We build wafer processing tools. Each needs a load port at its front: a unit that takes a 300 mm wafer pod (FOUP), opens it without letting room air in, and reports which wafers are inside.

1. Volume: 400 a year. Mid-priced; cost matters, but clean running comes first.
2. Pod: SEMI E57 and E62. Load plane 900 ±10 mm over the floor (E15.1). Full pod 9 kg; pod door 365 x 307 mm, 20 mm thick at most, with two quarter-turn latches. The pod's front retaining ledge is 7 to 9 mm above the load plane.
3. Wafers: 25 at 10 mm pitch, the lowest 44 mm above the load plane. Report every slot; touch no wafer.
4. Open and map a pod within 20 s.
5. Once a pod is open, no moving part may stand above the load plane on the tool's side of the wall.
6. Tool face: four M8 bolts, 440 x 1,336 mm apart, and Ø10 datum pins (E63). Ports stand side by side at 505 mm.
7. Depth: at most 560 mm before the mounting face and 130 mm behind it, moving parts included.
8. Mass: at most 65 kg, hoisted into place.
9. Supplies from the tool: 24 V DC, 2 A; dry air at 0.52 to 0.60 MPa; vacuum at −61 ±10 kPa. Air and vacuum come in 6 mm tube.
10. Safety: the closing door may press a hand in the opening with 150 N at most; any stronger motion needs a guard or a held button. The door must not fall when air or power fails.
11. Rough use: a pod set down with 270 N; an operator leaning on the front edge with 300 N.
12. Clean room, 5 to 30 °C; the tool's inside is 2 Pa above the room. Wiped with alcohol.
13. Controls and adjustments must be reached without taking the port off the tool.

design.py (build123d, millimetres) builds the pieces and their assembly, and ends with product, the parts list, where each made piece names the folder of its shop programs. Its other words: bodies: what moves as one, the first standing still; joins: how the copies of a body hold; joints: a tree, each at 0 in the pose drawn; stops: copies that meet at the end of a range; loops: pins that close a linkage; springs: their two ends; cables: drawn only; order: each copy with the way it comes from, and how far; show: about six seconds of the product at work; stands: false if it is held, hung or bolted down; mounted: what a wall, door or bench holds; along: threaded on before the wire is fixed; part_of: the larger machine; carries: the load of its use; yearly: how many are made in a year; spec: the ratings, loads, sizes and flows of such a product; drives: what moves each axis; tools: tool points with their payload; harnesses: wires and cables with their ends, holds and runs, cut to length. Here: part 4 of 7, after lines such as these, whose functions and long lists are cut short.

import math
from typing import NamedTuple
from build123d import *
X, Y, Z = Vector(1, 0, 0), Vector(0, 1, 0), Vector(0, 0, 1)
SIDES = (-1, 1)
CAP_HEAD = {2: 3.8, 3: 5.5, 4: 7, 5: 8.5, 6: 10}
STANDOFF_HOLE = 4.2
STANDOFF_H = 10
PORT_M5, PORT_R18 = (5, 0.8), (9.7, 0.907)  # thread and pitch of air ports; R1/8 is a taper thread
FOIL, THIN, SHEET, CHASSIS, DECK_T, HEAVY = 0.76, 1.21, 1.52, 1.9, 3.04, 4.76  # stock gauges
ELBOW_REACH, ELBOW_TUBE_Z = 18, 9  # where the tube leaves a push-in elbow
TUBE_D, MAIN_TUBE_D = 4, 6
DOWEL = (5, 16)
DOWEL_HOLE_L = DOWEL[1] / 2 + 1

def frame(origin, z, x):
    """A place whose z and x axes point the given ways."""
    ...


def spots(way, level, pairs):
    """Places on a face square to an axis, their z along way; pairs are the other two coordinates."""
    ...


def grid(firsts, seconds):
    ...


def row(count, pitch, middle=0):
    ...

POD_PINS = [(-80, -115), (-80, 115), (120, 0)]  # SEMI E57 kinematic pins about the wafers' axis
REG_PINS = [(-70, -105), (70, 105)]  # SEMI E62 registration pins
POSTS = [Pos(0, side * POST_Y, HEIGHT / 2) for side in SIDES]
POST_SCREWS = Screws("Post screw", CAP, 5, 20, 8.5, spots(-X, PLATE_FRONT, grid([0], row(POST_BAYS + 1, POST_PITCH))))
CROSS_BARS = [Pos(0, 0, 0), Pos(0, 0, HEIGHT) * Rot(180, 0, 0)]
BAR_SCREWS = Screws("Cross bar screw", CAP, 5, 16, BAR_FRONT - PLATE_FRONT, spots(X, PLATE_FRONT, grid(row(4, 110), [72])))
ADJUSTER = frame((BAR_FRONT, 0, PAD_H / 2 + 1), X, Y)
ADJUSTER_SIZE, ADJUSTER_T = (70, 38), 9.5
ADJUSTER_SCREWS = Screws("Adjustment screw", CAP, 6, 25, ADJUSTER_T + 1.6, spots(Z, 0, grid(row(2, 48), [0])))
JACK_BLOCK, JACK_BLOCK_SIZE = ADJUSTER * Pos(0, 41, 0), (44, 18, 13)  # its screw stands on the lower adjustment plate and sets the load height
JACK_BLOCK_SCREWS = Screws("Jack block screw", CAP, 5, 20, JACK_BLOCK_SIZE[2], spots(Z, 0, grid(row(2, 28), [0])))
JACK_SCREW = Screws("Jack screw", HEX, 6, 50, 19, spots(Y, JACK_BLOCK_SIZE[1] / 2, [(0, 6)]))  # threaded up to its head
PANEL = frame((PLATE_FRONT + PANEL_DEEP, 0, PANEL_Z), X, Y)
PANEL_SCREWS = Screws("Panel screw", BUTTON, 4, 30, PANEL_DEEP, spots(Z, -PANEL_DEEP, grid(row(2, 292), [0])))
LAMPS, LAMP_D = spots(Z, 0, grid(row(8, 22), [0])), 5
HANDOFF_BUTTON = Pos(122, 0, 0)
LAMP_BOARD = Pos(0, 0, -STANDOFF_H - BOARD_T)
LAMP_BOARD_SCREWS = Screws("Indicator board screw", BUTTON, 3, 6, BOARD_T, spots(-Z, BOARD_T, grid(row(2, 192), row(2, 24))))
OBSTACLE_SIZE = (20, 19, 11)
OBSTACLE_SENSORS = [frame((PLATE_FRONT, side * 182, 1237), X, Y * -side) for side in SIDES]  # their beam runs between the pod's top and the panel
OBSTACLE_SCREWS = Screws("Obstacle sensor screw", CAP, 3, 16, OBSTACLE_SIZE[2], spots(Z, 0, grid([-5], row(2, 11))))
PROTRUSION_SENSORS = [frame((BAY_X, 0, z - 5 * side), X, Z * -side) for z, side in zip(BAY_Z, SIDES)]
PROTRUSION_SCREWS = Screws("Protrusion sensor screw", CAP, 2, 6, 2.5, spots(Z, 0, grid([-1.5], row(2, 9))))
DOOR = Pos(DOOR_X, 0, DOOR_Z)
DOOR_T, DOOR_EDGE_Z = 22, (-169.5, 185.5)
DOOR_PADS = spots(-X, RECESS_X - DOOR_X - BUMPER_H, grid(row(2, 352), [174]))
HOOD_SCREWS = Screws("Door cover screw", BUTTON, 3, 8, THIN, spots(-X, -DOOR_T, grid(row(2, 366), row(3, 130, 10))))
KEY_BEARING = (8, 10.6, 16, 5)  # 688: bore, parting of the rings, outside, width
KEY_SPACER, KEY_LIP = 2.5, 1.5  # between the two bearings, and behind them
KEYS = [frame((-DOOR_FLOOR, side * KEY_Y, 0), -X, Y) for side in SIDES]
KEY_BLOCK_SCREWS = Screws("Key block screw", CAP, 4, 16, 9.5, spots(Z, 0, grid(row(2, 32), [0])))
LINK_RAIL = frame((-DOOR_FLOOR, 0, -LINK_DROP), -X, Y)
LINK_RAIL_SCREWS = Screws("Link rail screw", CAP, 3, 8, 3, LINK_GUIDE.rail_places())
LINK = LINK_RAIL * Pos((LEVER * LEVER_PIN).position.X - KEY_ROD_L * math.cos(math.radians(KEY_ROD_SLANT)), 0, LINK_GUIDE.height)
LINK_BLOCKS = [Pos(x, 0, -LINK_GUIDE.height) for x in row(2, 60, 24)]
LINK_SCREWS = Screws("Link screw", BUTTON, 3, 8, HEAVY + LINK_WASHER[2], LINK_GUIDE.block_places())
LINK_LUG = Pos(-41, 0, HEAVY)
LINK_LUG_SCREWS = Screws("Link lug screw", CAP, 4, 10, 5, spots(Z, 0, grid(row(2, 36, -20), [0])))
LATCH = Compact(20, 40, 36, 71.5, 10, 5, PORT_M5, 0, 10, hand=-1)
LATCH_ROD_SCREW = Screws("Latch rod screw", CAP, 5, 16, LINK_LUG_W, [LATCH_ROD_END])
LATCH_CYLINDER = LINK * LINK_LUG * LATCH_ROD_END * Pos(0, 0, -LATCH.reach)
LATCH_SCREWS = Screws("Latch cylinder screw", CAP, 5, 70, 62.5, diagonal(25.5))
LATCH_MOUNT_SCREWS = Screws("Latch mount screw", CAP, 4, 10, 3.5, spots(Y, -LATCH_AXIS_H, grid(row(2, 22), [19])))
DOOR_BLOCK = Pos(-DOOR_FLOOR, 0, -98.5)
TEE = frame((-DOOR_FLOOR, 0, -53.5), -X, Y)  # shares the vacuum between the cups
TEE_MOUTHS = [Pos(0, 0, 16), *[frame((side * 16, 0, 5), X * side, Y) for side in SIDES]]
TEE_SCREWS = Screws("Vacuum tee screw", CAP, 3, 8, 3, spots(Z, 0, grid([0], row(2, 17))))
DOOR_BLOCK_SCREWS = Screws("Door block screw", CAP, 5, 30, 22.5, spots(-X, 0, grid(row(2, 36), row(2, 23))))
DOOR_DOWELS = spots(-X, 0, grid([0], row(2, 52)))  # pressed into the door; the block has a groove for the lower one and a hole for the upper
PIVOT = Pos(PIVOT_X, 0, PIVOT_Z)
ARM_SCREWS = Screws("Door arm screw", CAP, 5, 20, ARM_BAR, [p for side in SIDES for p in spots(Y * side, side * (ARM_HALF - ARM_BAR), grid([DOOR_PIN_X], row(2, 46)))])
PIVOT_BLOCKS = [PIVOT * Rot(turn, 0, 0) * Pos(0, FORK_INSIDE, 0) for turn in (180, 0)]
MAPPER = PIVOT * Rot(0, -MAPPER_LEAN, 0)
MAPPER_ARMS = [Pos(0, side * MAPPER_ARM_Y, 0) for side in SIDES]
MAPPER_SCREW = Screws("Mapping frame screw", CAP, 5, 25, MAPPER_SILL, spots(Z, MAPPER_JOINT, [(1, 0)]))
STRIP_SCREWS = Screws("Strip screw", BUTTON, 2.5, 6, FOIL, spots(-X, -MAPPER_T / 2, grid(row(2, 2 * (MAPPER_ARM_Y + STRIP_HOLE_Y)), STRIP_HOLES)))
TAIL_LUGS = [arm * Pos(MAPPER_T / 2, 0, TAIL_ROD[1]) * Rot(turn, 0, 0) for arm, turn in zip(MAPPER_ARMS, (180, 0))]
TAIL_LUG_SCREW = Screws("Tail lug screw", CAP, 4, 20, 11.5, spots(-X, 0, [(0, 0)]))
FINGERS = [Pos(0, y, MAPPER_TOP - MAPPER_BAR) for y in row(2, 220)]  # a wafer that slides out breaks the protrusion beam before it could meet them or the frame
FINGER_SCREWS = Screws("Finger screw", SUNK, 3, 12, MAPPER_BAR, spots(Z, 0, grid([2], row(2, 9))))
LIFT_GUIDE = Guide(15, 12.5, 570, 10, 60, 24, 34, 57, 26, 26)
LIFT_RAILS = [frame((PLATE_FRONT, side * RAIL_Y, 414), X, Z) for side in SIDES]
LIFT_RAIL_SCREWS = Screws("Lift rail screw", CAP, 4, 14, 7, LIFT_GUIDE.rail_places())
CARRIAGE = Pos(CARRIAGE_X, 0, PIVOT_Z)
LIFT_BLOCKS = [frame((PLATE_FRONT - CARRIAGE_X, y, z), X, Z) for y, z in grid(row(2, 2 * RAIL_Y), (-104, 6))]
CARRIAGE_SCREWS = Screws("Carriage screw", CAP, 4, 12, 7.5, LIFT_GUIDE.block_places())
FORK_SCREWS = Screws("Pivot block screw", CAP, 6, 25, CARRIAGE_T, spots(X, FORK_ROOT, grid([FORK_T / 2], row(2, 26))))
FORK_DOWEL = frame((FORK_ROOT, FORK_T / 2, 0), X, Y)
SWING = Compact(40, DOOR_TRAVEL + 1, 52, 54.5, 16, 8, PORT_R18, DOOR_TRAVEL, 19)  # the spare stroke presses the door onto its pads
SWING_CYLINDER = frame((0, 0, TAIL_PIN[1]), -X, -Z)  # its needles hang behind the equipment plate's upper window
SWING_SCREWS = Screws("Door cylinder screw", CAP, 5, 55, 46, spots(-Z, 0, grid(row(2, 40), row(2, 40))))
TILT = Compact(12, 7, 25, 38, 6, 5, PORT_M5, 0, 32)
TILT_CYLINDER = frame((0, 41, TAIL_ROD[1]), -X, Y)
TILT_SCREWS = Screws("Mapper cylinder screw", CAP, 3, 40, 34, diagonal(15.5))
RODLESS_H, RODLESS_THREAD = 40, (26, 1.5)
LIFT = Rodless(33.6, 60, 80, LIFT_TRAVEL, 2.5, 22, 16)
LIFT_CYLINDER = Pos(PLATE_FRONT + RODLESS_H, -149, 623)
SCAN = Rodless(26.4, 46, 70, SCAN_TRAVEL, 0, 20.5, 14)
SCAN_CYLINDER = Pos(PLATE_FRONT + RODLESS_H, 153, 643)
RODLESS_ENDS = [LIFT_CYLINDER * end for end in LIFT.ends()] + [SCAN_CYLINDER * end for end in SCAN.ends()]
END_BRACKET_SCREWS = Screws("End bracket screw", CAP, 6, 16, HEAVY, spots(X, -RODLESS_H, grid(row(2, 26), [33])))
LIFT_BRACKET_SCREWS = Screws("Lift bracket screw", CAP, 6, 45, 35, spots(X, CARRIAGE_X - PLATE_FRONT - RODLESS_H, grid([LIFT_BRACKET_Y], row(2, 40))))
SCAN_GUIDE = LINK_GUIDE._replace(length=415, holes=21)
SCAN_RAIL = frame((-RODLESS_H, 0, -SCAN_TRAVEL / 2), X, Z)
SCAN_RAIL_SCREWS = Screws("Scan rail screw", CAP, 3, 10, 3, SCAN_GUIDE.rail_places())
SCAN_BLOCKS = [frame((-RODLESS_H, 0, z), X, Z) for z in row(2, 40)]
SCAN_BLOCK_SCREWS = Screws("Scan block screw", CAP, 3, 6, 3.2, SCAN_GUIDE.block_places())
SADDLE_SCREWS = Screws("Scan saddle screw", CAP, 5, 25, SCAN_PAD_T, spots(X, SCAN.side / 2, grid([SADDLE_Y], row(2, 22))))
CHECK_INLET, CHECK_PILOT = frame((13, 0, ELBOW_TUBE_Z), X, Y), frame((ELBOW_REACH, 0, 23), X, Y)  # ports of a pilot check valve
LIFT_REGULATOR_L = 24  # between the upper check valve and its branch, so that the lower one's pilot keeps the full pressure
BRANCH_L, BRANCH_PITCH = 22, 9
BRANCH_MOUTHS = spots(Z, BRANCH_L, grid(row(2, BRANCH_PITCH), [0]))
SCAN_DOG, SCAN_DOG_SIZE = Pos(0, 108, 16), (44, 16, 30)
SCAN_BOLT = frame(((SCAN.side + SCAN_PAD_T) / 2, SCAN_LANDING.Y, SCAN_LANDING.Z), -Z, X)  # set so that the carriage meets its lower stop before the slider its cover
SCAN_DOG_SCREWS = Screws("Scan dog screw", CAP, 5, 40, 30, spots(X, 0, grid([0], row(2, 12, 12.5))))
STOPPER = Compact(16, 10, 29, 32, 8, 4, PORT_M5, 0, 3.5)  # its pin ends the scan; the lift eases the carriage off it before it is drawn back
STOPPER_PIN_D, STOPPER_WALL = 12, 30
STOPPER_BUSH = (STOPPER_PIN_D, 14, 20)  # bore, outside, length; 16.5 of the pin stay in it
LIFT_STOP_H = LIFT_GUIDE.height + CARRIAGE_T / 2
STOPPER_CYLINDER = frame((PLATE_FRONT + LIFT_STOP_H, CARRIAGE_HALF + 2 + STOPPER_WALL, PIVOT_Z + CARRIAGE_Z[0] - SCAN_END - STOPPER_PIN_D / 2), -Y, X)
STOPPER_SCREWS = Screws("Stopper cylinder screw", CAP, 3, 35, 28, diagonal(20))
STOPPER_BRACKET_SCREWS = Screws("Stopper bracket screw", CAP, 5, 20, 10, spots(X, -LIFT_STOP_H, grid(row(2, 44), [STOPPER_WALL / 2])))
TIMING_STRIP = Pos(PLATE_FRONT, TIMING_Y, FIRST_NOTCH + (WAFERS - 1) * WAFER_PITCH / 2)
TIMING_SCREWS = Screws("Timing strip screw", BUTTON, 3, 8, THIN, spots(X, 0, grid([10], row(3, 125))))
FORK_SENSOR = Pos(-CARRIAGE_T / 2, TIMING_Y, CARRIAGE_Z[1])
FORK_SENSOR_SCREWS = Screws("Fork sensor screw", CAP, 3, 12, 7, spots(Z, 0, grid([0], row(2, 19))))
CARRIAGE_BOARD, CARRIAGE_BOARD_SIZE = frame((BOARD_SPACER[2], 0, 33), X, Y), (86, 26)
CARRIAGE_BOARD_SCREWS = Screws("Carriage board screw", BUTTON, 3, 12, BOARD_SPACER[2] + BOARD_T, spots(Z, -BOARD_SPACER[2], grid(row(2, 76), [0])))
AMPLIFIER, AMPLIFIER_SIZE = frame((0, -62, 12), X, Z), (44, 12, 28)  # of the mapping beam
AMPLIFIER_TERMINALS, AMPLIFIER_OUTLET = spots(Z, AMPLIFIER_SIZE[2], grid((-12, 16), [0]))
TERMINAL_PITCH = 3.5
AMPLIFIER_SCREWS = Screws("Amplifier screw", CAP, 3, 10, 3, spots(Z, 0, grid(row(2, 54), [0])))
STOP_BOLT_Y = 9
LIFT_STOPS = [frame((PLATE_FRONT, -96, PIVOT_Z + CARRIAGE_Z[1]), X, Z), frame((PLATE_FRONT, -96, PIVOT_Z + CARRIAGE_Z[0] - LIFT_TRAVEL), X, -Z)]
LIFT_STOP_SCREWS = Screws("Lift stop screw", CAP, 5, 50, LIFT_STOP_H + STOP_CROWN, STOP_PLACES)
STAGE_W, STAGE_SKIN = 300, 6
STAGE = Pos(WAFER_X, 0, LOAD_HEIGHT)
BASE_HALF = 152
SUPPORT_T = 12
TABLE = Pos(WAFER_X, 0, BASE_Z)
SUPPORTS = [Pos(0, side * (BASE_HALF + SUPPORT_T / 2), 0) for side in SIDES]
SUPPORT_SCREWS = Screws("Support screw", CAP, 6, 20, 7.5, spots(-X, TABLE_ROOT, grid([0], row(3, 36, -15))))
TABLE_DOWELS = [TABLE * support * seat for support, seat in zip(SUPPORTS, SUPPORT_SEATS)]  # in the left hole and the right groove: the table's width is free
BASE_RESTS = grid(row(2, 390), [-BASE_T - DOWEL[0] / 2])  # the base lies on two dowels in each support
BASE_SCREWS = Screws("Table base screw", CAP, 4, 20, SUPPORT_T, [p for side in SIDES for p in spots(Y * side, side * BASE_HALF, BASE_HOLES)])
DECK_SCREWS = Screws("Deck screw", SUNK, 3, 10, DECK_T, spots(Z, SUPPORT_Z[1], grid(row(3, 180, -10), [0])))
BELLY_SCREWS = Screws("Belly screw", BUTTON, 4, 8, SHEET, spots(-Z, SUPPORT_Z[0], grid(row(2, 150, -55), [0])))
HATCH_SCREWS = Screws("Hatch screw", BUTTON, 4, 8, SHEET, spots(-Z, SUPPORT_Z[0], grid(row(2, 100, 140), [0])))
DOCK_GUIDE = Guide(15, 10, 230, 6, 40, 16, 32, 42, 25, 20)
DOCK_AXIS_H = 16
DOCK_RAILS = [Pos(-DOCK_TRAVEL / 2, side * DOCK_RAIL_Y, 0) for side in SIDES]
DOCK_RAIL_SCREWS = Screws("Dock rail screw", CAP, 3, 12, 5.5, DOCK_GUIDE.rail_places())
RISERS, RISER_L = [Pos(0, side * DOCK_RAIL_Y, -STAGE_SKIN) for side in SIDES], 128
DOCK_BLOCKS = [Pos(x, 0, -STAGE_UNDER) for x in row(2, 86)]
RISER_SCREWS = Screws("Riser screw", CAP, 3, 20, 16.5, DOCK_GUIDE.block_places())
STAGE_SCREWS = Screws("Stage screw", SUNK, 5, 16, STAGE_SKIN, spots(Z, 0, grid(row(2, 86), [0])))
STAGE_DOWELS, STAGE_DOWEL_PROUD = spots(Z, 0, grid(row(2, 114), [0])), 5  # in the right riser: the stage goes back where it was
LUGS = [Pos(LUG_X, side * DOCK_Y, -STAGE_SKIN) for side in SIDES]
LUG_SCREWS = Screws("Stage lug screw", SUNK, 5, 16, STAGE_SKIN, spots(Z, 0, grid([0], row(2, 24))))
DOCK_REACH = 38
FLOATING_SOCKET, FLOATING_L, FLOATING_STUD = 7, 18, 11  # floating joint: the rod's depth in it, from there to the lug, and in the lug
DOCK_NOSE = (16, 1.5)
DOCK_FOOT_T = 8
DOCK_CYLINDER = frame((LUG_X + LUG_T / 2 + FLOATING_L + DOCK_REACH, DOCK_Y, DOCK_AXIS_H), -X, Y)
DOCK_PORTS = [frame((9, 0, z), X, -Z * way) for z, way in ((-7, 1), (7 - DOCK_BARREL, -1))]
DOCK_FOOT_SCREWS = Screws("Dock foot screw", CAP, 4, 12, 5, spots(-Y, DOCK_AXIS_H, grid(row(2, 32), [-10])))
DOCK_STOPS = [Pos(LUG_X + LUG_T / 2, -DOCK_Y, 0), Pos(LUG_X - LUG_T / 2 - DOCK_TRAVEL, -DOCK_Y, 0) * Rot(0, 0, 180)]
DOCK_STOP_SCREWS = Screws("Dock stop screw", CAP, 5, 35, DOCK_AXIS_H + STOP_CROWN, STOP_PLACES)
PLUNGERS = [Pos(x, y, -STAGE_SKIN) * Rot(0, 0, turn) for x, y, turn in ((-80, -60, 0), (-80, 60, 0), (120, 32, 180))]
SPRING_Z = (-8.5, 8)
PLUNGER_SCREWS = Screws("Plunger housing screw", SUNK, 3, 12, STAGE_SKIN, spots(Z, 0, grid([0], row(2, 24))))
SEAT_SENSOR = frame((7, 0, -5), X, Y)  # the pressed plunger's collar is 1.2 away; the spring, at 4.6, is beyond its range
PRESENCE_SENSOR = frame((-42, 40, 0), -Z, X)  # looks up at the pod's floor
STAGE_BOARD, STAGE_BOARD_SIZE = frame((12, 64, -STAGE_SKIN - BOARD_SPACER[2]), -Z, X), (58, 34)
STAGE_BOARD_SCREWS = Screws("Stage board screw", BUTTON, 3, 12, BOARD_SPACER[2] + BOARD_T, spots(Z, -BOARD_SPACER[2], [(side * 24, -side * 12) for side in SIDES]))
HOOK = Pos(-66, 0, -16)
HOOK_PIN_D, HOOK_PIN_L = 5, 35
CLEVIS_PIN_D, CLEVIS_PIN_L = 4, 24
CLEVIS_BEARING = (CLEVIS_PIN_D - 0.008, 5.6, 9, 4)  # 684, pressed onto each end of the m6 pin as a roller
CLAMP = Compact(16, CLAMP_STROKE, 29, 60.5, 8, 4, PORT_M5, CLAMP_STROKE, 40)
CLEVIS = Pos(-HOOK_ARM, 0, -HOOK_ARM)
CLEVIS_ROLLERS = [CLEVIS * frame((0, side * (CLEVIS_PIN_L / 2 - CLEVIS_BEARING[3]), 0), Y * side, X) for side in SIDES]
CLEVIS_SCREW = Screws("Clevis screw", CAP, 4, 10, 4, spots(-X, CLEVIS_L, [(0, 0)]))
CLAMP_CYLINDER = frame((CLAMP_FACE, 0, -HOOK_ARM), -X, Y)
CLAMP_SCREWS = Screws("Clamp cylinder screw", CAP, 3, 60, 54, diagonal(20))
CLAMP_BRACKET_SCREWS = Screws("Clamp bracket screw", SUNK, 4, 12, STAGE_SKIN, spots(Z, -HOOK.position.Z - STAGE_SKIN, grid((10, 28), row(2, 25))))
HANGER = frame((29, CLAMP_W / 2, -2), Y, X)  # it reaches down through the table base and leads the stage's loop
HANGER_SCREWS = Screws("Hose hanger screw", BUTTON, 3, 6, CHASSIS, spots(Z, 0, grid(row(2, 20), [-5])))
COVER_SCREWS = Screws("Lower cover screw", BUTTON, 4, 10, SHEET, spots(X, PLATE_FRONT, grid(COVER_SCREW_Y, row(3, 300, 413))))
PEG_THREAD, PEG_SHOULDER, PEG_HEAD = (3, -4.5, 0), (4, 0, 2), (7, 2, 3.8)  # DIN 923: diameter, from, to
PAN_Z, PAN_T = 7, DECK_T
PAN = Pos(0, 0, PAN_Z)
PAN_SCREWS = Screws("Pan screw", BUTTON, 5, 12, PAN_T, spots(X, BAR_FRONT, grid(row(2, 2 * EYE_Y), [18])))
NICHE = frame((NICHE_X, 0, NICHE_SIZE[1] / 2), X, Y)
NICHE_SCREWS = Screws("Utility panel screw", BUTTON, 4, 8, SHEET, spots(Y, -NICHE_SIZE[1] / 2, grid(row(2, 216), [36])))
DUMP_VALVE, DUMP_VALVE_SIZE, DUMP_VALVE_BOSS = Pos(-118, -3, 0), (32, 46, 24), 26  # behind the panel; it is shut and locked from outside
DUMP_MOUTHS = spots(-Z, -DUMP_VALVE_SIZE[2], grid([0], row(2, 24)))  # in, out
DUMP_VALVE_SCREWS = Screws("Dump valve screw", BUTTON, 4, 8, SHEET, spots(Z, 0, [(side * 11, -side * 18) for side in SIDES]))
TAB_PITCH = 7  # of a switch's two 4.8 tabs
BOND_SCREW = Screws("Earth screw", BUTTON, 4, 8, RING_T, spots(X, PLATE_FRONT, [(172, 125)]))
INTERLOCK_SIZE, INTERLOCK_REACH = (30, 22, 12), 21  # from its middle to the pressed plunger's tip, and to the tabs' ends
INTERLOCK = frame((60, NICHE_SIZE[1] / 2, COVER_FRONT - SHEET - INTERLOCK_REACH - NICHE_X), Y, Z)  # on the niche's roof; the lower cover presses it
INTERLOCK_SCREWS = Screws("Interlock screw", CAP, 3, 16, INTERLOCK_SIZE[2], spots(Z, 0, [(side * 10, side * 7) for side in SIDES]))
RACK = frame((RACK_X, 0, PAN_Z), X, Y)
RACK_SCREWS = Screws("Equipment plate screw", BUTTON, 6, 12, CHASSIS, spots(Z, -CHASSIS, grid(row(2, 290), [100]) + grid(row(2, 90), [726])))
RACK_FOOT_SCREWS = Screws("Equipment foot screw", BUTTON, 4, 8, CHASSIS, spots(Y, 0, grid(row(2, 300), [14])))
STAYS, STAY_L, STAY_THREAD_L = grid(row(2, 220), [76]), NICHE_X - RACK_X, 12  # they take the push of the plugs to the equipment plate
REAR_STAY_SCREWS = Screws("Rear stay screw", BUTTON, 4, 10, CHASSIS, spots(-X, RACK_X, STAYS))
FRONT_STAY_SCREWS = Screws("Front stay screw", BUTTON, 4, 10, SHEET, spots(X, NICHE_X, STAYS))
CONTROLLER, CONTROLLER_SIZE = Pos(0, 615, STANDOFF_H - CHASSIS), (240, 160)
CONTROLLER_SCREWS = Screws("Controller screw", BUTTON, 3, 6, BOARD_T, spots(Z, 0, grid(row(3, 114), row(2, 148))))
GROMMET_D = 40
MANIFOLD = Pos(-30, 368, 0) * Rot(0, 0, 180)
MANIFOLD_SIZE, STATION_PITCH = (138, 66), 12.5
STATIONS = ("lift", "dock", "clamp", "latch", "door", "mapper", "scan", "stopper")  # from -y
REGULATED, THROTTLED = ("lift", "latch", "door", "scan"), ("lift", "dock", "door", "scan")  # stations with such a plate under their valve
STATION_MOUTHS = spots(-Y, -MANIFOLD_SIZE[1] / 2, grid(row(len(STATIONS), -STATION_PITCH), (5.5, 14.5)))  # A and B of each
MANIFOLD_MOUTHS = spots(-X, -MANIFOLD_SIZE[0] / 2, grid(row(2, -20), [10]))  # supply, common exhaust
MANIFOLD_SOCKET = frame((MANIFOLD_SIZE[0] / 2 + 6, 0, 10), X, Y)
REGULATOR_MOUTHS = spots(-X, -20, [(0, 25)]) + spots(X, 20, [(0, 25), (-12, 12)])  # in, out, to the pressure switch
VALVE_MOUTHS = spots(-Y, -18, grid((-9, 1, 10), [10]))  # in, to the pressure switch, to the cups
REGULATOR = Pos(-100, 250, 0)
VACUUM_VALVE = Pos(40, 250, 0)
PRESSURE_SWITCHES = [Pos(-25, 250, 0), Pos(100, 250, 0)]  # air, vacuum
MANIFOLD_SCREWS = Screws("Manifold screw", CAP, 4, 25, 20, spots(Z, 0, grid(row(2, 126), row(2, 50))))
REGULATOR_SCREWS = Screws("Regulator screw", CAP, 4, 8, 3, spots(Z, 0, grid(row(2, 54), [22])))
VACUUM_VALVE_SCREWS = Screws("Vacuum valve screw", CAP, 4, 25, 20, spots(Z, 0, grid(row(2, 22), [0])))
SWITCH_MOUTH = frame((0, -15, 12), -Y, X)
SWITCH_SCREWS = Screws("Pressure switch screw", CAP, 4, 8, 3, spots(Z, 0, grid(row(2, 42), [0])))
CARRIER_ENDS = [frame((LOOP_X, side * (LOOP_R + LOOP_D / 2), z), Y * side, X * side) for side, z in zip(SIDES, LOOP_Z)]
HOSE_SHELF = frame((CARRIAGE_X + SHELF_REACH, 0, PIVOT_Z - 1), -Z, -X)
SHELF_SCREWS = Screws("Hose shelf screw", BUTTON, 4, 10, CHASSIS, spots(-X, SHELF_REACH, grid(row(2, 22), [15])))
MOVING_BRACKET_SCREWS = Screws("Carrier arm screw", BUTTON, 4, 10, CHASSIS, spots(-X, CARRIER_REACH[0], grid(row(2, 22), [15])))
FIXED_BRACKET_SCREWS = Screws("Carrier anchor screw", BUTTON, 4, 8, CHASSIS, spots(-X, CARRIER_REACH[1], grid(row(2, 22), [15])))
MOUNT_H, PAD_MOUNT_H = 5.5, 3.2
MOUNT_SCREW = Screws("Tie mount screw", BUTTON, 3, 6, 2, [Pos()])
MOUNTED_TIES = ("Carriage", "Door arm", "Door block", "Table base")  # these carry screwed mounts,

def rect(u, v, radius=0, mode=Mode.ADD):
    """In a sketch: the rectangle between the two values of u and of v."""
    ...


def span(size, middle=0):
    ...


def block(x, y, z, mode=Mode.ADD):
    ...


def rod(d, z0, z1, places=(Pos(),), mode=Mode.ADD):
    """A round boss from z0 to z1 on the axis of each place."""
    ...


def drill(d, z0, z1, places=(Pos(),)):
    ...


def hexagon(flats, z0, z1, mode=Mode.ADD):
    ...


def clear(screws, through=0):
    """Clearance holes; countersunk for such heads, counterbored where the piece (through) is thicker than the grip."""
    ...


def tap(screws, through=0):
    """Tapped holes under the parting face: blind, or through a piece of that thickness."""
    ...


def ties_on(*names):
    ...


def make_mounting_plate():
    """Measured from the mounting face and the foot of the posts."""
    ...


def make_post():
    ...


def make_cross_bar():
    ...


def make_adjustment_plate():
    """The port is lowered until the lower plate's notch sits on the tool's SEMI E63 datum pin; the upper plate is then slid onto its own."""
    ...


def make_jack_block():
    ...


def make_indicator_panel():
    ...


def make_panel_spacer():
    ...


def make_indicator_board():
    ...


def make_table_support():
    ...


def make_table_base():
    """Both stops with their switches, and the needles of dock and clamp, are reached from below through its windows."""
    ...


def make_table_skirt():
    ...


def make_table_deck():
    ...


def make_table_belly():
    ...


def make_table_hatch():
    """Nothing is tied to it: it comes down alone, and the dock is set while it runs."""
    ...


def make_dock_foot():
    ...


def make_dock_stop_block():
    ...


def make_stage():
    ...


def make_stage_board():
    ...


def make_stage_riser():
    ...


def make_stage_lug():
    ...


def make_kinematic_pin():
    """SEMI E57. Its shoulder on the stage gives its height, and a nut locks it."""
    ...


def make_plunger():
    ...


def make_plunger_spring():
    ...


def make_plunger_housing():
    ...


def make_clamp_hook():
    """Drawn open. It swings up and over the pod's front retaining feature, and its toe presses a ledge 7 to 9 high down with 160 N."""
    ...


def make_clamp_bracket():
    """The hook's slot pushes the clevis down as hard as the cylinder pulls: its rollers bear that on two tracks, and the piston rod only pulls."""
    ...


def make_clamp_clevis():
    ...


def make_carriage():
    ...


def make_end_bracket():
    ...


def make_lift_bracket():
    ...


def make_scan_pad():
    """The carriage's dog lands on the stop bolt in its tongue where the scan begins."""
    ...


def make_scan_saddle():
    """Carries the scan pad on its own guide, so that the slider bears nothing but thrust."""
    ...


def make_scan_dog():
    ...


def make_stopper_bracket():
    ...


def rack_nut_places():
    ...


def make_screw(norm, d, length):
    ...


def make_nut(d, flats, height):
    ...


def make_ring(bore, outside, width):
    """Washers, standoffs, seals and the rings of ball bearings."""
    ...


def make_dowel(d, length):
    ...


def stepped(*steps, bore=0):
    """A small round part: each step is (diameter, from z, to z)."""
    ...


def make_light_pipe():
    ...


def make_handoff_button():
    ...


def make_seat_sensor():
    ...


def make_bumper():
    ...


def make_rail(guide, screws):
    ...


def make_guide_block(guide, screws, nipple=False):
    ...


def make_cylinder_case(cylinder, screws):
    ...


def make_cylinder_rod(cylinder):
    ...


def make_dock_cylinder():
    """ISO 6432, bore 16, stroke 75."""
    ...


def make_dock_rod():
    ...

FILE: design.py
def make_floating_joint():
    """Its ball lets the rod lie off the lug's axis; drawn as one piece."""
    case = (2, FLOATING_L - 4)
    with BuildPart() as coupling:
        hexagon(10, -FLOATING_SOCKET, case[0])
        rod(16, *case)
        hexagon(13, case[1], FLOATING_L)
        rod(6, FLOATING_L, FLOATING_L + FLOATING_STUD)
        drill(6, -FLOATING_SOCKET, case[0])
    return coupling.part


def make_rodless_tube(cylinder):
    top, bottom = (end.position.Z for end in cylinder.ends())
    with BuildPart() as tube:
        rod(cylinder.tube, bottom, top)
        rod(cylinder.tube + 6, -cylinder.cover, 0, cylinder.ends())
        rod(RODLESS_THREAD[0], 0, cylinder.nose, cylinder.ends())
        drill(PORT_R18[0], cylinder.nose - 8, cylinder.nose, cylinder.ends())
    return tube.part


def make_rodless_slider(cylinder):
    with BuildPart() as slider:
        with BuildSketch():
            RectangleRounded(cylinder.side, cylinder.side, 3)
            Circle(cylinder.tube / 2 + 0.04, mode=Mode.SUBTRACT)
        extrude(amount=cylinder.slider / 2, both=True)
    return slider.part


def make_elbow(port, knob=0):
    """Push-in elbow for a 4 mm tube, which leaves along +x; with a knob it is a restrictor."""
    body, tube_z, top, reach = port[0] + 4, ELBOW_TUBE_Z, 14.5, ELBOW_REACH
    with BuildPart() as elbow:
        rod(port[0], -4, 0)
        hexagon(body - 1, 0, 3)
        rod(body, 3, top)
        rod(8.4, 0, reach, spots(X, 0, [(0, tube_z)]))
        if knob:
            rod(4, top, top + knob)
            rod(body - 2, top + knob - 4, top + knob)
        drill(2.5, -4, tube_z + 1.5)
        drill(2, 0, reach, spots(X, 0, [(0, tube_z)]))
        drill(TUBE_D, reach - 8, reach, spots(X, 0, [(0, tube_z)]))
    return elbow.part


def make_lift_regulator():
    swivel, side, knob = 6, 14, spots(-Y, 0, [(0, 16)])
    with BuildPart() as regulator:
        rod(PORT_M5[0], -4, 0)
        hexagon(8, 0, swivel)
        block(span(side), span(side), (swivel, LIFT_REGULATOR_L))
        for step in ((12, 0, 18), (4, 18, 23), (10, 23, 28)):  # bonnet, screw, knob
            rod(*step, knob)
        drill(2.5, -4, LIFT_REGULATOR_L)
        drill(PORT_M5[0], LIFT_REGULATOR_L - 5, LIFT_REGULATOR_L)
    return regulator.part


def make_pilot_check_valve():
    """Air leaves the cylinder through its needle, and only while the pilot port has pressure or the release button is held."""
    body, top, knob = PORT_R18[0] + 4, 29, 40
    with BuildPart() as valve:
        rod(PORT_R18[0], -4, 0)
        hexagon(body - 1, 0, 3)
        rod(body, 3, top)
        for port in (CHECK_INLET, CHECK_PILOT):
            rod(8.4, -port.position.X, 0, [port])
        rod(4, top, knob)
        rod(body - 2, knob - 4, knob)
        rod(6, 0, body / 2 + 4, spots(-X, 0, [(0, CHECK_PILOT.position.Z)]))  # release button
        drill(2.5, -4, ELBOW_TUBE_Z + 1.5)
        drill(2, -CHECK_INLET.position.X, 0, [CHECK_INLET])
        drill(PORT_M5[0], -5, 0, [CHECK_INLET])
        drill(TUBE_D, -8, 0, [CHECK_PILOT])
    return valve.part


def make_branch_fitting():
    fork_z = 8
    with BuildPart() as branch:
        rod(PORT_M5[0], -4, 0)
        hexagon(8, 0, 4)
        with BuildSketch(Plane.XY.offset(4)):
            SlotCenterToCenter(BRANCH_PITCH, 8.4)
        extrude(amount=BRANCH_L - 4)
        drill(2.5, -4, fork_z + 1.5)
        drill(2, *span(BRANCH_PITCH), spots(X, 0, [(0, fork_z)]))
        drill(2.5, fork_z - 1.5 - BRANCH_L, 0, BRANCH_MOUTHS)
        drill(TUBE_D, -8, 0, BRANCH_MOUTHS)
    return branch.part


def make_vacuum_tee():
    with BuildPart() as tee:
        with BuildSketch():
            SlotOverall(25, 8, rotation=90)
        extrude(amount=TEE_SCREWS.grip)
        rod(9, 0, -32, TEE_MOUTHS[1:2])
        rod(8.4, 0, -11, TEE_MOUTHS[:1])
        drill(TUBE_D, 0, -8, TEE_MOUTHS)
        drill(3, 0, -32, TEE_MOUTHS[1:2])
        drill(2.5, 0, -11, TEE_MOUTHS[:1])
        clear(TEE_SCREWS)
    return tee.part


def make_stop_bolt():
    with BuildPart() as bolt:
        rod(11.5, 0, 3)  # urethane pad
        rod(12, 3, 6)
        rod(8, 6, 30)
        hexagon(4, 26, 30, Mode.SUBTRACT)
    return bolt.part


def make_cover_peg():
    with BuildPart() as peg:
        for step in (PEG_THREAD, PEG_SHOULDER, PEG_HEAD):
            rod(*step)
        block(span(PEG_HEAD[0]), span(0.8), (PEG_HEAD[2] - 0.9, PEG_HEAD[2]), Mode.SUBTRACT)
    return peg.part


def make_stay():
    with BuildPart() as stay:
        hexagon(7, 0, STAY_L)
        drill(FRONT_STAY_SCREWS.d, 0, STAY_THREAD_L)
        drill(FRONT_STAY_SCREWS.d, STAY_L, STAY_L - STAY_THREAD_L)
    return stay.part


def make_mapping_amplifier():
    length, width, height = AMPLIFIER_SIZE
    with BuildPart() as amplifier:
        block(span(62), span(width), (0, AMPLIFIER_SCREWS.grip))
        block(span(length), span(width), (0, height))
        rod(6, 0, 1, spots(Z, height, [(4, 0)]))  # threshold
        drill(2, 0, -0.5, [AMPLIFIER_TERMINALS * Pos(x, 0, 0) for x in row(4, TERMINAL_PITCH)])
        clear(AMPLIFIER_SCREWS)
    return amplifier.part


def make_light_barrier(size, screws):
    """One head of a through-beam sensor, looking along +x."""
    with BuildPart() as head:
        with BuildSketch():
            RectangleRounded(*size[:2], 1)
        extrude(amount=size[2])
        drill(size[2] / 2, 0, -0.3, spots(X, size[0] / 2, [(0, size[2] / 2)]))
        clear(screws)
        if screws.grip < size[2]:
            drill(CAP_HEAD[screws.d] + 0.4, screws.grip, size[2], screws.places)
    return head.part


def make_fork_sensor():
    with BuildPart() as fork:
        with BuildSketch():
            RectangleRounded(7, 25.4, 2)
            rect((-16, 10), span(13))
            rect((-16, -7), span(5), mode=Mode.SUBTRACT)
        extrude(amount=FORK_SENSOR_SCREWS.grip)
        clear(FORK_SENSOR_SCREWS)
    return fork.part


def push_in(tube, places):
    """Built-in push-in ports: the tube's socket, and the groove round its release collar."""
    drill(tube + 4, 0, -1, places)
    rod(tube + 2.5, 0, -1, places)
    drill(tube, 0, -10, places)


def make_valve_manifold():
    with BuildPart() as manifold:
        block(*map(span, MANIFOLD_SIZE), (0, MANIFOLD_SCREWS.grip))
        for station, x in zip(STATIONS, row(len(STATIONS), -STATION_PITCH)):
            seat = MANIFOLD_SCREWS.grip
            for stations, end in ((REGULATED, 64), (THROTTLED, 53)):  # stacked plates, each with its setting screw
                if station in stations:
                    block(span(10.5, x), (-33, end), (seat, seat + 10))
                    seat += 10
                    rod(7, 0, 14, spots(Z, seat, [(x, end - 5)]))
            block(span(10.5, x), (-33, 14), (seat, seat + 20))  # spool body
            block(span(10, x), (14, 42), (seat, seat + 26))  # two pilot solenoids
            rod(4, 0, 1.5, spots(Z, seat + 20, grid([x], (2, 9))))  # manual overrides
        push_in(TUBE_D, STATION_MOUTHS)
        push_in(MAIN_TUBE_D, MANIFOLD_MOUTHS)
        with Locations(MANIFOLD_SOCKET):  # D-sub 25
            block(span(40), span(8), (-6, 0))
        clear(MANIFOLD_SCREWS)
    return manifold.part


def make_filter_regulator():
    axis = spots(Y, 0, [(0, 25)])
    with BuildPart() as regulator:
        block(span(66), (-20, 30), (0, REGULATOR_SCREWS.grip))
        block(span(40), span(40), (0, 45))
        rod(36, -95, -20, axis)  # bowl
        fillet(regulator.edges().filter_by(GeomType.CIRCLE).sort_by(Axis.Y)[0], 10)
        rod(8, -105, -95, axis)  # drain
        rod(24, 20, 34, axis)  # bonnet
        with BuildSketch(Plane(axis[0]).offset(34)):  # knob
            RegularPolygon(15, 10)
        extrude(amount=24)
        rod(37, 45, 64)  # gauge
        drill(33, 62, 64)
        block(span(1.2), (-4, 13), (62, 62.6))
        push_in(MAIN_TUBE_D, REGULATOR_MOUTHS[:2])
        push_in(TUBE_D, REGULATOR_MOUTHS[2:])
        clear(REGULATOR_SCREWS)
    return regulator.part


def make_dump_valve():
    width, height, deep = DUMP_VALVE_SIZE
    with BuildPart() as valve:
        block(span(width), span(height), (-deep, 0))
        rod(DUMP_VALVE_BOSS, 0, 8)
        block(span(7), span(25), (8, 22))  # handle
        drill(7, *span(7), spots(X, 0, [(6, 15)]))  # for a padlock
        push_in(MAIN_TUBE_D, DUMP_MOUTHS)
        tap(DUMP_VALVE_SCREWS)
    return valve.part


def make_vacuum_valve():
    with BuildPart() as valve:
        block(span(32), span(36), (0, VACUUM_VALVE_SCREWS.grip))
        block(span(20), (18, 52), (1, 19))  # coil
        drill(MAIN_TUBE_D, 0, -10, VALVE_MOUTHS[:1])
        drill(TUBE_D, 0, -10, VALVE_MOUTHS[1:])
        clear(VACUUM_VALVE_SCREWS)
    return valve.part


def make_pressure_switch():
    with BuildPart() as switch:
        block(span(52), span(20), (0, SWITCH_SCREWS.grip))
        block(span(30), span(30), (0, 36))
        block(span(24), (-2, 11), (35.5, 36), Mode.SUBTRACT)  # display
        rod(4.5, 0, 0.8, spots(Z, 36, grid(row(3, 8), [-8.5])))  # keys
        push_in(TUBE_D, [SWITCH_MOUTH])
        clear(SWITCH_SCREWS)
    return switch.part


def make_union():
    with BuildPart() as union:
        rod(14, -22, 0)
        hexagon(17, 0, 4)
        rod(12, 4, 13)
        drill(MAIN_TUBE_D, -22, 13)
    return union.part


def make_d_sub(posts, contacts):
    with BuildPart() as socket:
        block(span(posts + 6), span(12.5), (-4, 0))
        with BuildSketch(Plane.XY.offset(-10)) as shell:
            Trapezoid(posts - 7.5, 8.4, 80, rotation=180)
            fillet(shell.vertices(), 2)
        extrude(amount=16)
        drill(1.2, 0, -5, spots(Z, 6, grid(row(contacts // 2 + 1, 2.77), [1.42]) + grid(row(contacts // 2, 2.77), [-1.42])))
        drill(3, -4, 0, spots(Z, 0, grid(row(2, posts), [0])))
    return socket.part


def make_jack_post():
    with BuildPart() as post:
        rod(3, -5, 0)
        hexagon(4.75, 0, 4.5)
        drill(2.4, 1, 4.5)
    return post.part


def make_rocker_switch():
    with BuildPart() as switch:
        block(span(19), span(12.7), (-11, 0))
        for x in row(2, TAB_PITCH):
            block(span(0.8, x), span(4.8), (-17.1, -11))
        block(span(21), span(15), (0, 2))
        with BuildSketch(Plane.XZ):
            Polygon((-8.3, 2), (8.3, 2), (8.3, 5.1), (-8.3, 3.1), align=None)
        extrude(amount=5, both=True)
    return switch.part


def make_interlock_switch():
    length, width, height = INTERLOCK_SIZE
    plunger = spots(X, 0, [(0, height / 2)])
    with BuildPart() as switch:
        with BuildSketch():
            RectangleRounded(length, width, 2)
        extrude(amount=height)
        rod(9, length / 2, length / 2 + 2, plunger)
        rod(6, length / 2, INTERLOCK_REACH, plunger)
        for y in row(2, TAB_PITCH):
            block((-INTERLOCK_REACH, -length / 2), span(0.8, y), span(4.8, height / 2))
        clear(INTERLOCK_SCREWS)
    return switch.part


def make_tie_mount():
    with BuildPart() as mount:
        with BuildSketch():
            RectangleRounded(15, 9.5, 2)
        extrude(amount=MOUNT_H)
        block(span(5), span(10), (MOUNT_H - 2.6, MOUNT_H - 1.2), Mode.SUBTRACT)  # for the tie
        clear(MOUNT_SCREW, MOUNT_H)
    return mount.part


def make_tie_pad():
    with BuildPart() as pad:
        block(span(12.5), span(12.5), (0, 1))
        block(span(7), span(6), (1, PAD_MOUNT_H))
        block(span(3.2), span(6), (1, PAD_MOUNT_H - 1), Mode.SUBTRACT)  # for the tie
    return pad.part

def make_grommet():
    return stepped((GROMMET_D + 5, -CHASSIS - 1.5, -CHASSIS), (GROMMET_D, -CHASSIS, 0), (GROMMET_D + 5, 0, 1.5), bore=GROMMET_D - 6)


# ================================================================ where the screws and repeated parts sit in the product
SCREWS = {screws.name: screws for screws in (
    POST_SCREWS.at(*POSTS), BAR_SCREWS.at(*CROSS_BARS), ADJUSTER_SCREWS.at(ADJUSTER).at(*CROSS_BARS), JACK_BLOCK_SCREWS.at(JACK_BLOCK), JACK_SCREW.at(JACK_BLOCK),
    PANEL_SCREWS.at(PANEL), LAMP_BOARD_SCREWS.at(PANEL * LAMP_BOARD),
    OBSTACLE_SCREWS.at(*OBSTACLE_SENSORS), PROTRUSION_SCREWS.at(*PROTRUSION_SENSORS),
    SUPPORT_SCREWS.at(*SUPPORTS).at(TABLE), BASE_SCREWS.at(TABLE), DECK_SCREWS.at(*SUPPORTS).at(TABLE), BELLY_SCREWS.at(*SUPPORTS).at(TABLE),
    DOCK_RAIL_SCREWS.at(*DOCK_RAILS).at(TABLE), DOCK_FOOT_SCREWS.at(TABLE * DOCK_CYLINDER), DOCK_STOP_SCREWS.at(*DOCK_STOPS).at(TABLE),
    RISER_SCREWS.at(*DOCK_BLOCKS).at(*RISERS).at(STAGE), STAGE_SCREWS.at(*RISERS).at(STAGE), LUG_SCREWS.at(*LUGS).at(STAGE),
    PLUNGER_SCREWS.at(*PLUNGERS).at(STAGE), CLAMP_BRACKET_SCREWS.at(STAGE * HOOK), CLAMP_SCREWS.at(STAGE * HOOK * CLAMP_CYLINDER), CLEVIS_SCREW.at(STAGE * HOOK * CLEVIS),
    LIFT_RAIL_SCREWS.at(*LIFT_RAILS), CARRIAGE_SCREWS.at(*LIFT_BLOCKS).at(CARRIAGE), END_BRACKET_SCREWS.at(*RODLESS_ENDS),
    LIFT_BRACKET_SCREWS.at(LIFT_CYLINDER), AMPLIFIER_SCREWS.at(CARRIAGE * AMPLIFIER), SCAN_DOG_SCREWS.at(CARRIAGE * SCAN_DOG),
    STOPPER_SCREWS.at(STOPPER_CYLINDER), STOPPER_BRACKET_SCREWS.at(STOPPER_CYLINDER), LIFT_STOP_SCREWS.at(*LIFT_STOPS),
    TIMING_SCREWS.at(TIMING_STRIP), FORK_SENSOR_SCREWS.at(CARRIAGE * FORK_SENSOR),
    FORK_SCREWS.at(*PIVOT_BLOCKS), SWING_SCREWS.at(CARRIAGE * SWING_CYLINDER), TILT_SCREWS.at(CARRIAGE * TILT_CYLINDER),
    MAPPER_SCREW.at(*MAPPER_ARMS).at(MAPPER), STRIP_SCREWS.at(MAPPER), TAIL_LUG_SCREW.at(*TAIL_LUGS).at(MAPPER), FINGER_SCREWS.at(*FINGERS).at(MAPPER),
    DOOR_BLOCK_SCREWS.at(DOOR * DOOR_BLOCK), ARM_SCREWS.at(DOOR * DOOR_BLOCK), HOOD_SCREWS.at(DOOR), KEY_BLOCK_SCREWS.at(*KEYS).at(DOOR),
    LINK_RAIL_SCREWS.at(DOOR * LINK_RAIL), LINK_SCREWS.at(*LINK_BLOCKS).at(DOOR * LINK), LINK_LUG_SCREWS.at(DOOR * LINK * LINK_LUG),
    LATCH_ROD_SCREW.at(DOOR * LINK * LINK_LUG), LATCH_SCREWS.at(DOOR * LATCH_CYLINDER), LATCH_MOUNT_SCREWS.at(DOOR * LATCH_CYLINDER),
    COVER_SCREWS, PAN_SCREWS.at(PAN), NICHE_SCREWS.at(PAN * NICHE), RACK_SCREWS.at(RACK), RACK_FOOT_SCREWS.at(RACK),
    CONTROLLER_SCREWS.at(RACK * CONTROLLER), MANIFOLD_SCREWS.at(RACK * MANIFOLD), REGULATOR_SCREWS.at(RACK * REGULATOR),
    VACUUM_VALVE_SCREWS.at(RACK * VACUUM_VALVE), SWITCH_SCREWS.at(*PRESSURE_SWITCHES).at(RACK),
    MOUNT_SCREW.at(*ties_on(*MOUNTED_TIES)), SHELF_SCREWS.at(HOSE_SHELF), HANGER_SCREWS.at(STAGE * HOOK * HANGER), TEE_SCREWS.at(DOOR * TEE),
    MOVING_BRACKET_SCREWS.at(CARRIER_ENDS[0]), FIXED_BRACKET_SCREWS.at(CARRIER_ENDS[1]),
    SCAN_RAIL_SCREWS.at(SCAN_CYLINDER * SCAN_RAIL), SCAN_BLOCK_SCREWS.at(*SCAN_BLOCKS).at(SCAN_CYLINDER), SADDLE_SCREWS.at(SCAN_CYLINDER),
    CARRIAGE_BOARD_SCREWS.at(CARRIAGE * CARRIAGE_BOARD), STAGE_BOARD_SCREWS.at(STAGE * STAGE_BOARD), BOND_SCREW, INTERLOCK_SCREWS.at(PAN * NICHE * INTERLOCK),
    HATCH_SCREWS.at(*SUPPORTS).at(TABLE), REAR_STAY_SCREWS, FRONT_STAY_SCREWS, DUMP_VALVE_SCREWS.at(PAN * NICHE * DUMP_VALVE),
)}
STOPS = [stop * Pos(0, 0, LIFT_STOP_H) for stop in LIFT_STOPS] + [TABLE * stop * Pos(0, 0, DOCK_AXIS_H) for stop in DOCK_STOPS]
STOP_BOLTS = [stop * frame((0, -STOP_BOLT_Y, 0), X, Z) for stop in STOPS] + [SCAN_CYLINDER * SCAN_BOLT]
END_SWITCHES = [stop * frame((0, STOP_BOLT_Y, 0), X, Z) for stop in STOPS]
DOWELS = [*TABLE_DOWELS, *[DOOR * DOOR_BLOCK * p for p in DOOR_DOWELS], *[cheek * FORK_DOWEL for cheek in PIVOT_BLOCKS],
          *[STAGE * RISERS[1] * p * Pos(0, 0, STAGE_DOWEL_PROUD - DOWEL[1] / 2) for p in STAGE_DOWELS],
          *[TABLE * p for side in SIDES for p in spots(Y, side * (BASE_HALF + SUPPORT_T - DOWEL_HOLE_L), BASE_RESTS)]]
CYLINDER_SWITCHES = [place * p for place, cylinder in ((STAGE * HOOK * CLAMP_CYLINDER, CLAMP), (DOOR * LATCH_CYLINDER, LATCH), (CARRIAGE * SWING_CYLINDER, SWING),
                                                       (CARRIAGE * TILT_CYLINDER, TILT)) for p in cylinder.switches()]
STOPPER_SWITCHES = [STOPPER_CYLINDER * p for p in STOPPER.switches()]
PIVOT_ENDS = [PIVOT * frame((0, 0, 0), Y * side, X) for side in SIDES]
VACUUM_ELBOWS = [DOOR * frame((-DOOR_T, y, z), -X, way) for (y, z), way in zip(REG_PINS, (Z, -Z))]
FITTINGS = {  # on the ports of each cylinder, turned toward their hoses
    "dock": [TABLE * DOCK_CYLINDER * port for port in DOCK_PORTS],
    **{name: [place * port * Rot(0, 0, turn) for port in cylinder.ports()] for name, place, cylinder, turn in (
        ("stopper", STOPPER_CYLINDER, STOPPER, 180), ("clamp", STAGE * HOOK * CLAMP_CYLINDER, CLAMP, 0), ("mapper", CARRIAGE * TILT_CYLINDER, TILT, 180),
        ("latch", DOOR * LATCH_CYLINDER, LATCH, -90), ("door", CARRIAGE * SWING_CYLINDER, SWING, 0))},
    "lift": [end * Pos(0, 0, LIFT.nose) for end in RODLESS_ENDS[:2]],
    "scan": [end * Pos(0, 0, SCAN.nose) for end in RODLESS_ENDS[2:]],
}
FITTING_KINDS = {"Restrictor": ("dock", "stopper", "clamp", "mapper", "latch"), "Large restrictor": ("door",), "Pilot check valve": ("lift",), "Scan restrictor": ("scan",)}
LIFT_REGULATOR = FITTINGS["lift"][0] * CHECK_INLET
BRANCHES = [LIFT_REGULATOR * Pos(0, 0, LIFT_REGULATOR_L), FITTINGS["lift"][1] * CHECK_INLET]
KEY_BEARINGS = [DOOR * key * Pos(0, 0, z) for key in KEYS for z in (0, KEY_BEARING[3] + KEY_SPACER)]
CLINCH_NUTS = [*[p * Pos(0, 0, -PAN_T) * Rot(180, 0, 0) for p in SCREWS["Utility panel screw"].places + SCREWS["Equipment foot screw"].places],
               *[RACK * p * Pos(0, 0, -CHASSIS) * Rot(180, 0, 0) for p in rack_nut_places()]]
STANDOFFS = [p * Pos(0, 0, -STANDOFF_H) for p in SCREWS["Indicator board screw"].places + SCREWS["Controller screw"].places]


def placed(piece, places, then=Pos()):
    return [place * then * piece for place in places]


def within(module, places):
    return [module * place for place in places]


def screwed(name):
    screws = SCREWS[name]
    return placed(make_screw(screws.norm, screws.d, screws.length), screws.places, Pos(0, 0, screws.grip))


def fittings(kind):
    return [place for station in FITTING_KINDS[kind] for place in FITTINGS[station]]


def across(length):
    """Lays a pin along y, centred."""
    return frame((0, -length / 2, 0), Y, X)


if __name__ == "__main__":
    assembly = Compound(children=[
        make_mounting_plate(),  # Mounting plate-1
        *placed(make_post(), POSTS),  # Post
        *screwed("Post screw"),  # Post screw
        *placed(make_cross_bar(), CROSS_BARS),  # Cross bar
        *screwed("Cross bar screw"),  # Cross bar screw
        *placed(make_adjustment_plate(), CROSS_BARS, ADJUSTER),  # Adjustment plate
        *placed(make_ring(6.4, 12, 1.6), SCREWS["Adjustment screw"].places, Pos(0, 0, ADJUSTER_T)),  # Adjustment washer
        *screwed("Adjustment screw"),  # Adjustment screw
        JACK_BLOCK * make_jack_block(),  # Jack block-1
        *screwed("Jack block screw"),  # Jack block screw
        *screwed("Jack screw"),  # Jack screw
        PANEL * make_indicator_panel(),  # Indicator panel-1
        *placed(make_panel_spacer(), SCREWS["Panel screw"].places),  # Panel spacer
        *screwed("Panel screw"),  # Panel screw
        *placed(make_light_pipe(), within(PANEL, LAMPS)),  # Light pipe
        PANEL * HANDOFF_BUTTON * make_handoff_button(),  # Handoff button-1
        PANEL * HANDOFF_BUTTON * Pos(0, 0, -SHEET - 3) * make_nut(16, 19, 3),  # Button nut-1
        *placed(make_ring(3, STANDOFF_HOLE, STANDOFF_H), STANDOFFS),  # Standoff
        PANEL * LAMP_BOARD * make_indicator_board(),  # Indicator board-1
        *screwed("Indicator board screw"),  # Indicator board screw
        *placed(make_light_barrier(OBSTACLE_SIZE, OBSTACLE_SCREWS), OBSTACLE_SENSORS),  # Obstacle sensor
        *screwed("Obstacle sensor screw"),  # Obstacle sensor screw
        *placed(make_light_barrier((10, 14.5, 3.5), PROTRUSION_SCREWS), PROTRUSION_SENSORS),  # Protrusion sensor
        *screwed("Protrusion sensor screw"),  # Protrusion sensor screw

        *placed(make_table_support(), within(TABLE, SUPPORTS)),  # Table support
        *placed(make_dowel(*DOWEL), DOWELS, Pos(0, 0, -DOWEL[1] / 2)),  # Dowel
        *screwed("Support screw"),  # Support screw
        TABLE * make_table_base(),  # Table base-1
        *screwed("Table base screw"),  # Table base screw
        TABLE * make_table_deck(),  # Table deck-1
        TABLE * make_table_skirt(),  # Table skirt-1
        *screwed("Deck screw"),  # Deck screw
        TABLE * make_table_belly(),  # Table belly-1
        *screwed("Belly screw"),  # Belly screw
        TABLE * make_table_hatch(),  # Table hatch-1
        *screwed("Hatch screw"),  # Hatch screw
        *placed(make_rail(DOCK_GUIDE, DOCK_RAIL_SCREWS), within(TABLE, DOCK_RAILS)),  # Dock rail
        *screwed("Dock rail screw"),  # Dock rail screw
        *placed(make_guide_block(DOCK_GUIDE, RISER_SCREWS), [STAGE * riser * p for riser in RISERS for p in DOCK_BLOCKS]),  # Dock block
        TABLE * DOCK_CYLINDER * make_dock_foot(),  # Dock foot-1
        *screwed("Dock foot screw"),  # Dock foot screw
        TABLE * DOCK_CYLINDER * make_dock_cylinder(),  # Dock cylinder-1
        TABLE * DOCK_CYLINDER * make_dock_rod(),  # Dock rod-1
        TABLE * DOCK_CYLINDER * Pos(0, 0, DOCK_FOOT_T) * make_nut(DOCK_NOSE[0], 24, 8),  # Dock cylinder nut-1
        TABLE * DOCK_CYLINDER * Pos(0, 0, DOCK_REACH - FLOATING_SOCKET - 3) * make_nut(6, 10, 3),  # Dock rod nut-1
        TABLE * DOCK_CYLINDER * Pos(0, 0, DOCK_REACH) * make_floating_joint(),  # Floating joint-1
        *placed(make_dock_stop_block(), within(TABLE, DOCK_STOPS)),  # Dock stop block
        *screwed("Dock stop screw"),  # Dock stop screw

        STAGE * make_stage(),  # Stage-1
        *placed(make_stage_riser(), within(STAGE, RISERS)),  # Stage riser
        *screwed("Riser screw"),  # Riser screw
        *screwed("Stage screw"),  # Stage screw
        *placed(make_stage_lug(), within(STAGE, LUGS)),  # Stage lug
        *screwed("Stage lug screw"),  # Stage lug screw
        *placed(make_kinematic_pin(), within(STAGE, spots(Z, 0, POD_PINS))),  # Kinematic pin
        *placed(make_nut(8, 13, 4), within(STAGE, spots(-Z, -STAGE_SKIN, POD_PINS))),  # Pin nut
        *placed(make_plunger(), within(STAGE, PLUNGERS)),  # Plunger
        *placed(make_plunger_spring(), within(STAGE, PLUNGERS), Pos(0, 0, SPRING_Z[0])),  # Plunger spring
        *placed(make_plunger_housing(), within(STAGE, PLUNGERS)),  # Plunger housing
        *screwed("Plunger housing screw"),  # Plunger housing screw
        *placed(make_seat_sensor(), within(STAGE, PLUNGERS), SEAT_SENSOR),  # Seat sensor
        STAGE * PRESENCE_SENSOR * make_seat_sensor(),  # Presence sensor-1
        STAGE * STAGE_BOARD * make_stage_board(),  # Stage board-1
        *screwed("Stage board screw"),  # Stage board screw
        STAGE * HOOK * make_clamp_bracket(),  # Clamp bracket-1
        *screwed("Clamp bracket screw"),  # Clamp bracket screw
        STAGE * HOOK * make_clamp_hook(),  # Clamp hook-1
        STAGE * HOOK * across(HOOK_PIN_L) * make_dowel(HOOK_PIN_D, HOOK_PIN_L),  # Hook pin-1
        STAGE * HOOK * CLEVIS * make_clamp_clevis(),  # Clamp clevis-1
        STAGE * HOOK * CLEVIS * across(CLEVIS_PIN_L) * make_dowel(CLEVIS_PIN_D, CLEVIS_PIN_L),  # Clevis pin-1
        *placed(make_ring(*CLEVIS_BEARING[1:]), within(STAGE * HOOK, CLEVIS_ROLLERS)),  # Clevis bearing outer
        *placed(make_ring(*CLEVIS_BEARING[:2], CLEVIS_BEARING[3]), within(STAGE * HOOK, CLEVIS_ROLLERS)),  # Clevis bearing inner
        *screwed("Clevis screw"),  # Clevis screw
        STAGE * HOOK * CLAMP_CYLINDER * make_cylinder_case(CLAMP, CLAMP_SCREWS),  # Clamp cylinder-1
        STAGE * HOOK * CLAMP_CYLINDER * make_cylinder_rod(CLAMP),  # Clamp rod-1
        *screwed("Clamp cylinder screw"),  # Clamp cylinder screw

        *placed(make_rail(LIFT_GUIDE, LIFT_RAIL_SCREWS), LIFT_RAILS),  # Lift rail
        *screwed("Lift rail screw"),  # Lift rail screw
        *placed(make_guide_block(LIFT_GUIDE, CARRIAGE_SCREWS, nipple=True), within(CARRIAGE, LIFT_BLOCKS)),  # Lift block
        CARRIAGE * make_carriage(),  # Carriage-1
        *screwed("Carriage screw"),  # Carriage screw
        LIFT_CYLINDER * make_rodless_tube(LIFT),  # Lift cylinder-1
        LIFT_CYLINDER * make_rodless_slider(LIFT),  # Lift slider-1
        LIFT_CYLINDER * make_lift_bracket(),  # Lift bracket-1
        *screwed("Lift bracket screw"),  # Lift bracket screw
        SCAN_CYLINDER * make_rodless_tube(SCAN),  # Scan cylinder-1
        SCAN_CYLINDER * make_rodless_slider(SCAN),  # Scan slider-1
        SCAN_CYLINDER * make_scan_pad(),  # Scan pad-1
        SCAN_CYLINDER * SCAN_RAIL * make_rail(SCAN_GUIDE, SCAN_RAIL_SCREWS),  # Scan rail-1
        *screwed("Scan rail screw"),  # Scan rail screw
        *placed(make_guide_block(SCAN_GUIDE, SCAN_BLOCK_SCREWS), within(SCAN_CYLINDER, SCAN_BLOCKS)),  # Scan block
        *screwed("Scan block screw"),  # Scan block screw
        SCAN_CYLINDER * make_scan_saddle(),  # Scan saddle-1
        *screwed("Scan saddle screw"),  # Scan saddle screw
        CARRIAGE * SCAN_DOG * make_scan_dog(),  # Scan dog-1
        *screwed("Scan dog screw"),  # Scan dog screw
        *placed(make_bumper(), within(DOOR, DOOR_PADS)),  # Bumper
        *placed(make_end_bracket(), RODLESS_ENDS),  # End bracket
        *placed(make_nut(RODLESS_THREAD[0], 32, 8), RODLESS_ENDS, Pos(0, 0, HEAVY)),  # End nut
        *screwed("End bracket screw"),  # End bracket screw
        STOPPER_CYLINDER * make_stopper_bracket(),  # Stopper bracket-1
        STOPPER_CYLINDER * Pos(0, 0, STOPPER_WALL - STOPPER_BUSH[2]) * make_ring(*STOPPER_BUSH),  # Stopper bush-1
        *screwed("Stopper bracket screw"),  # Stopper bracket screw
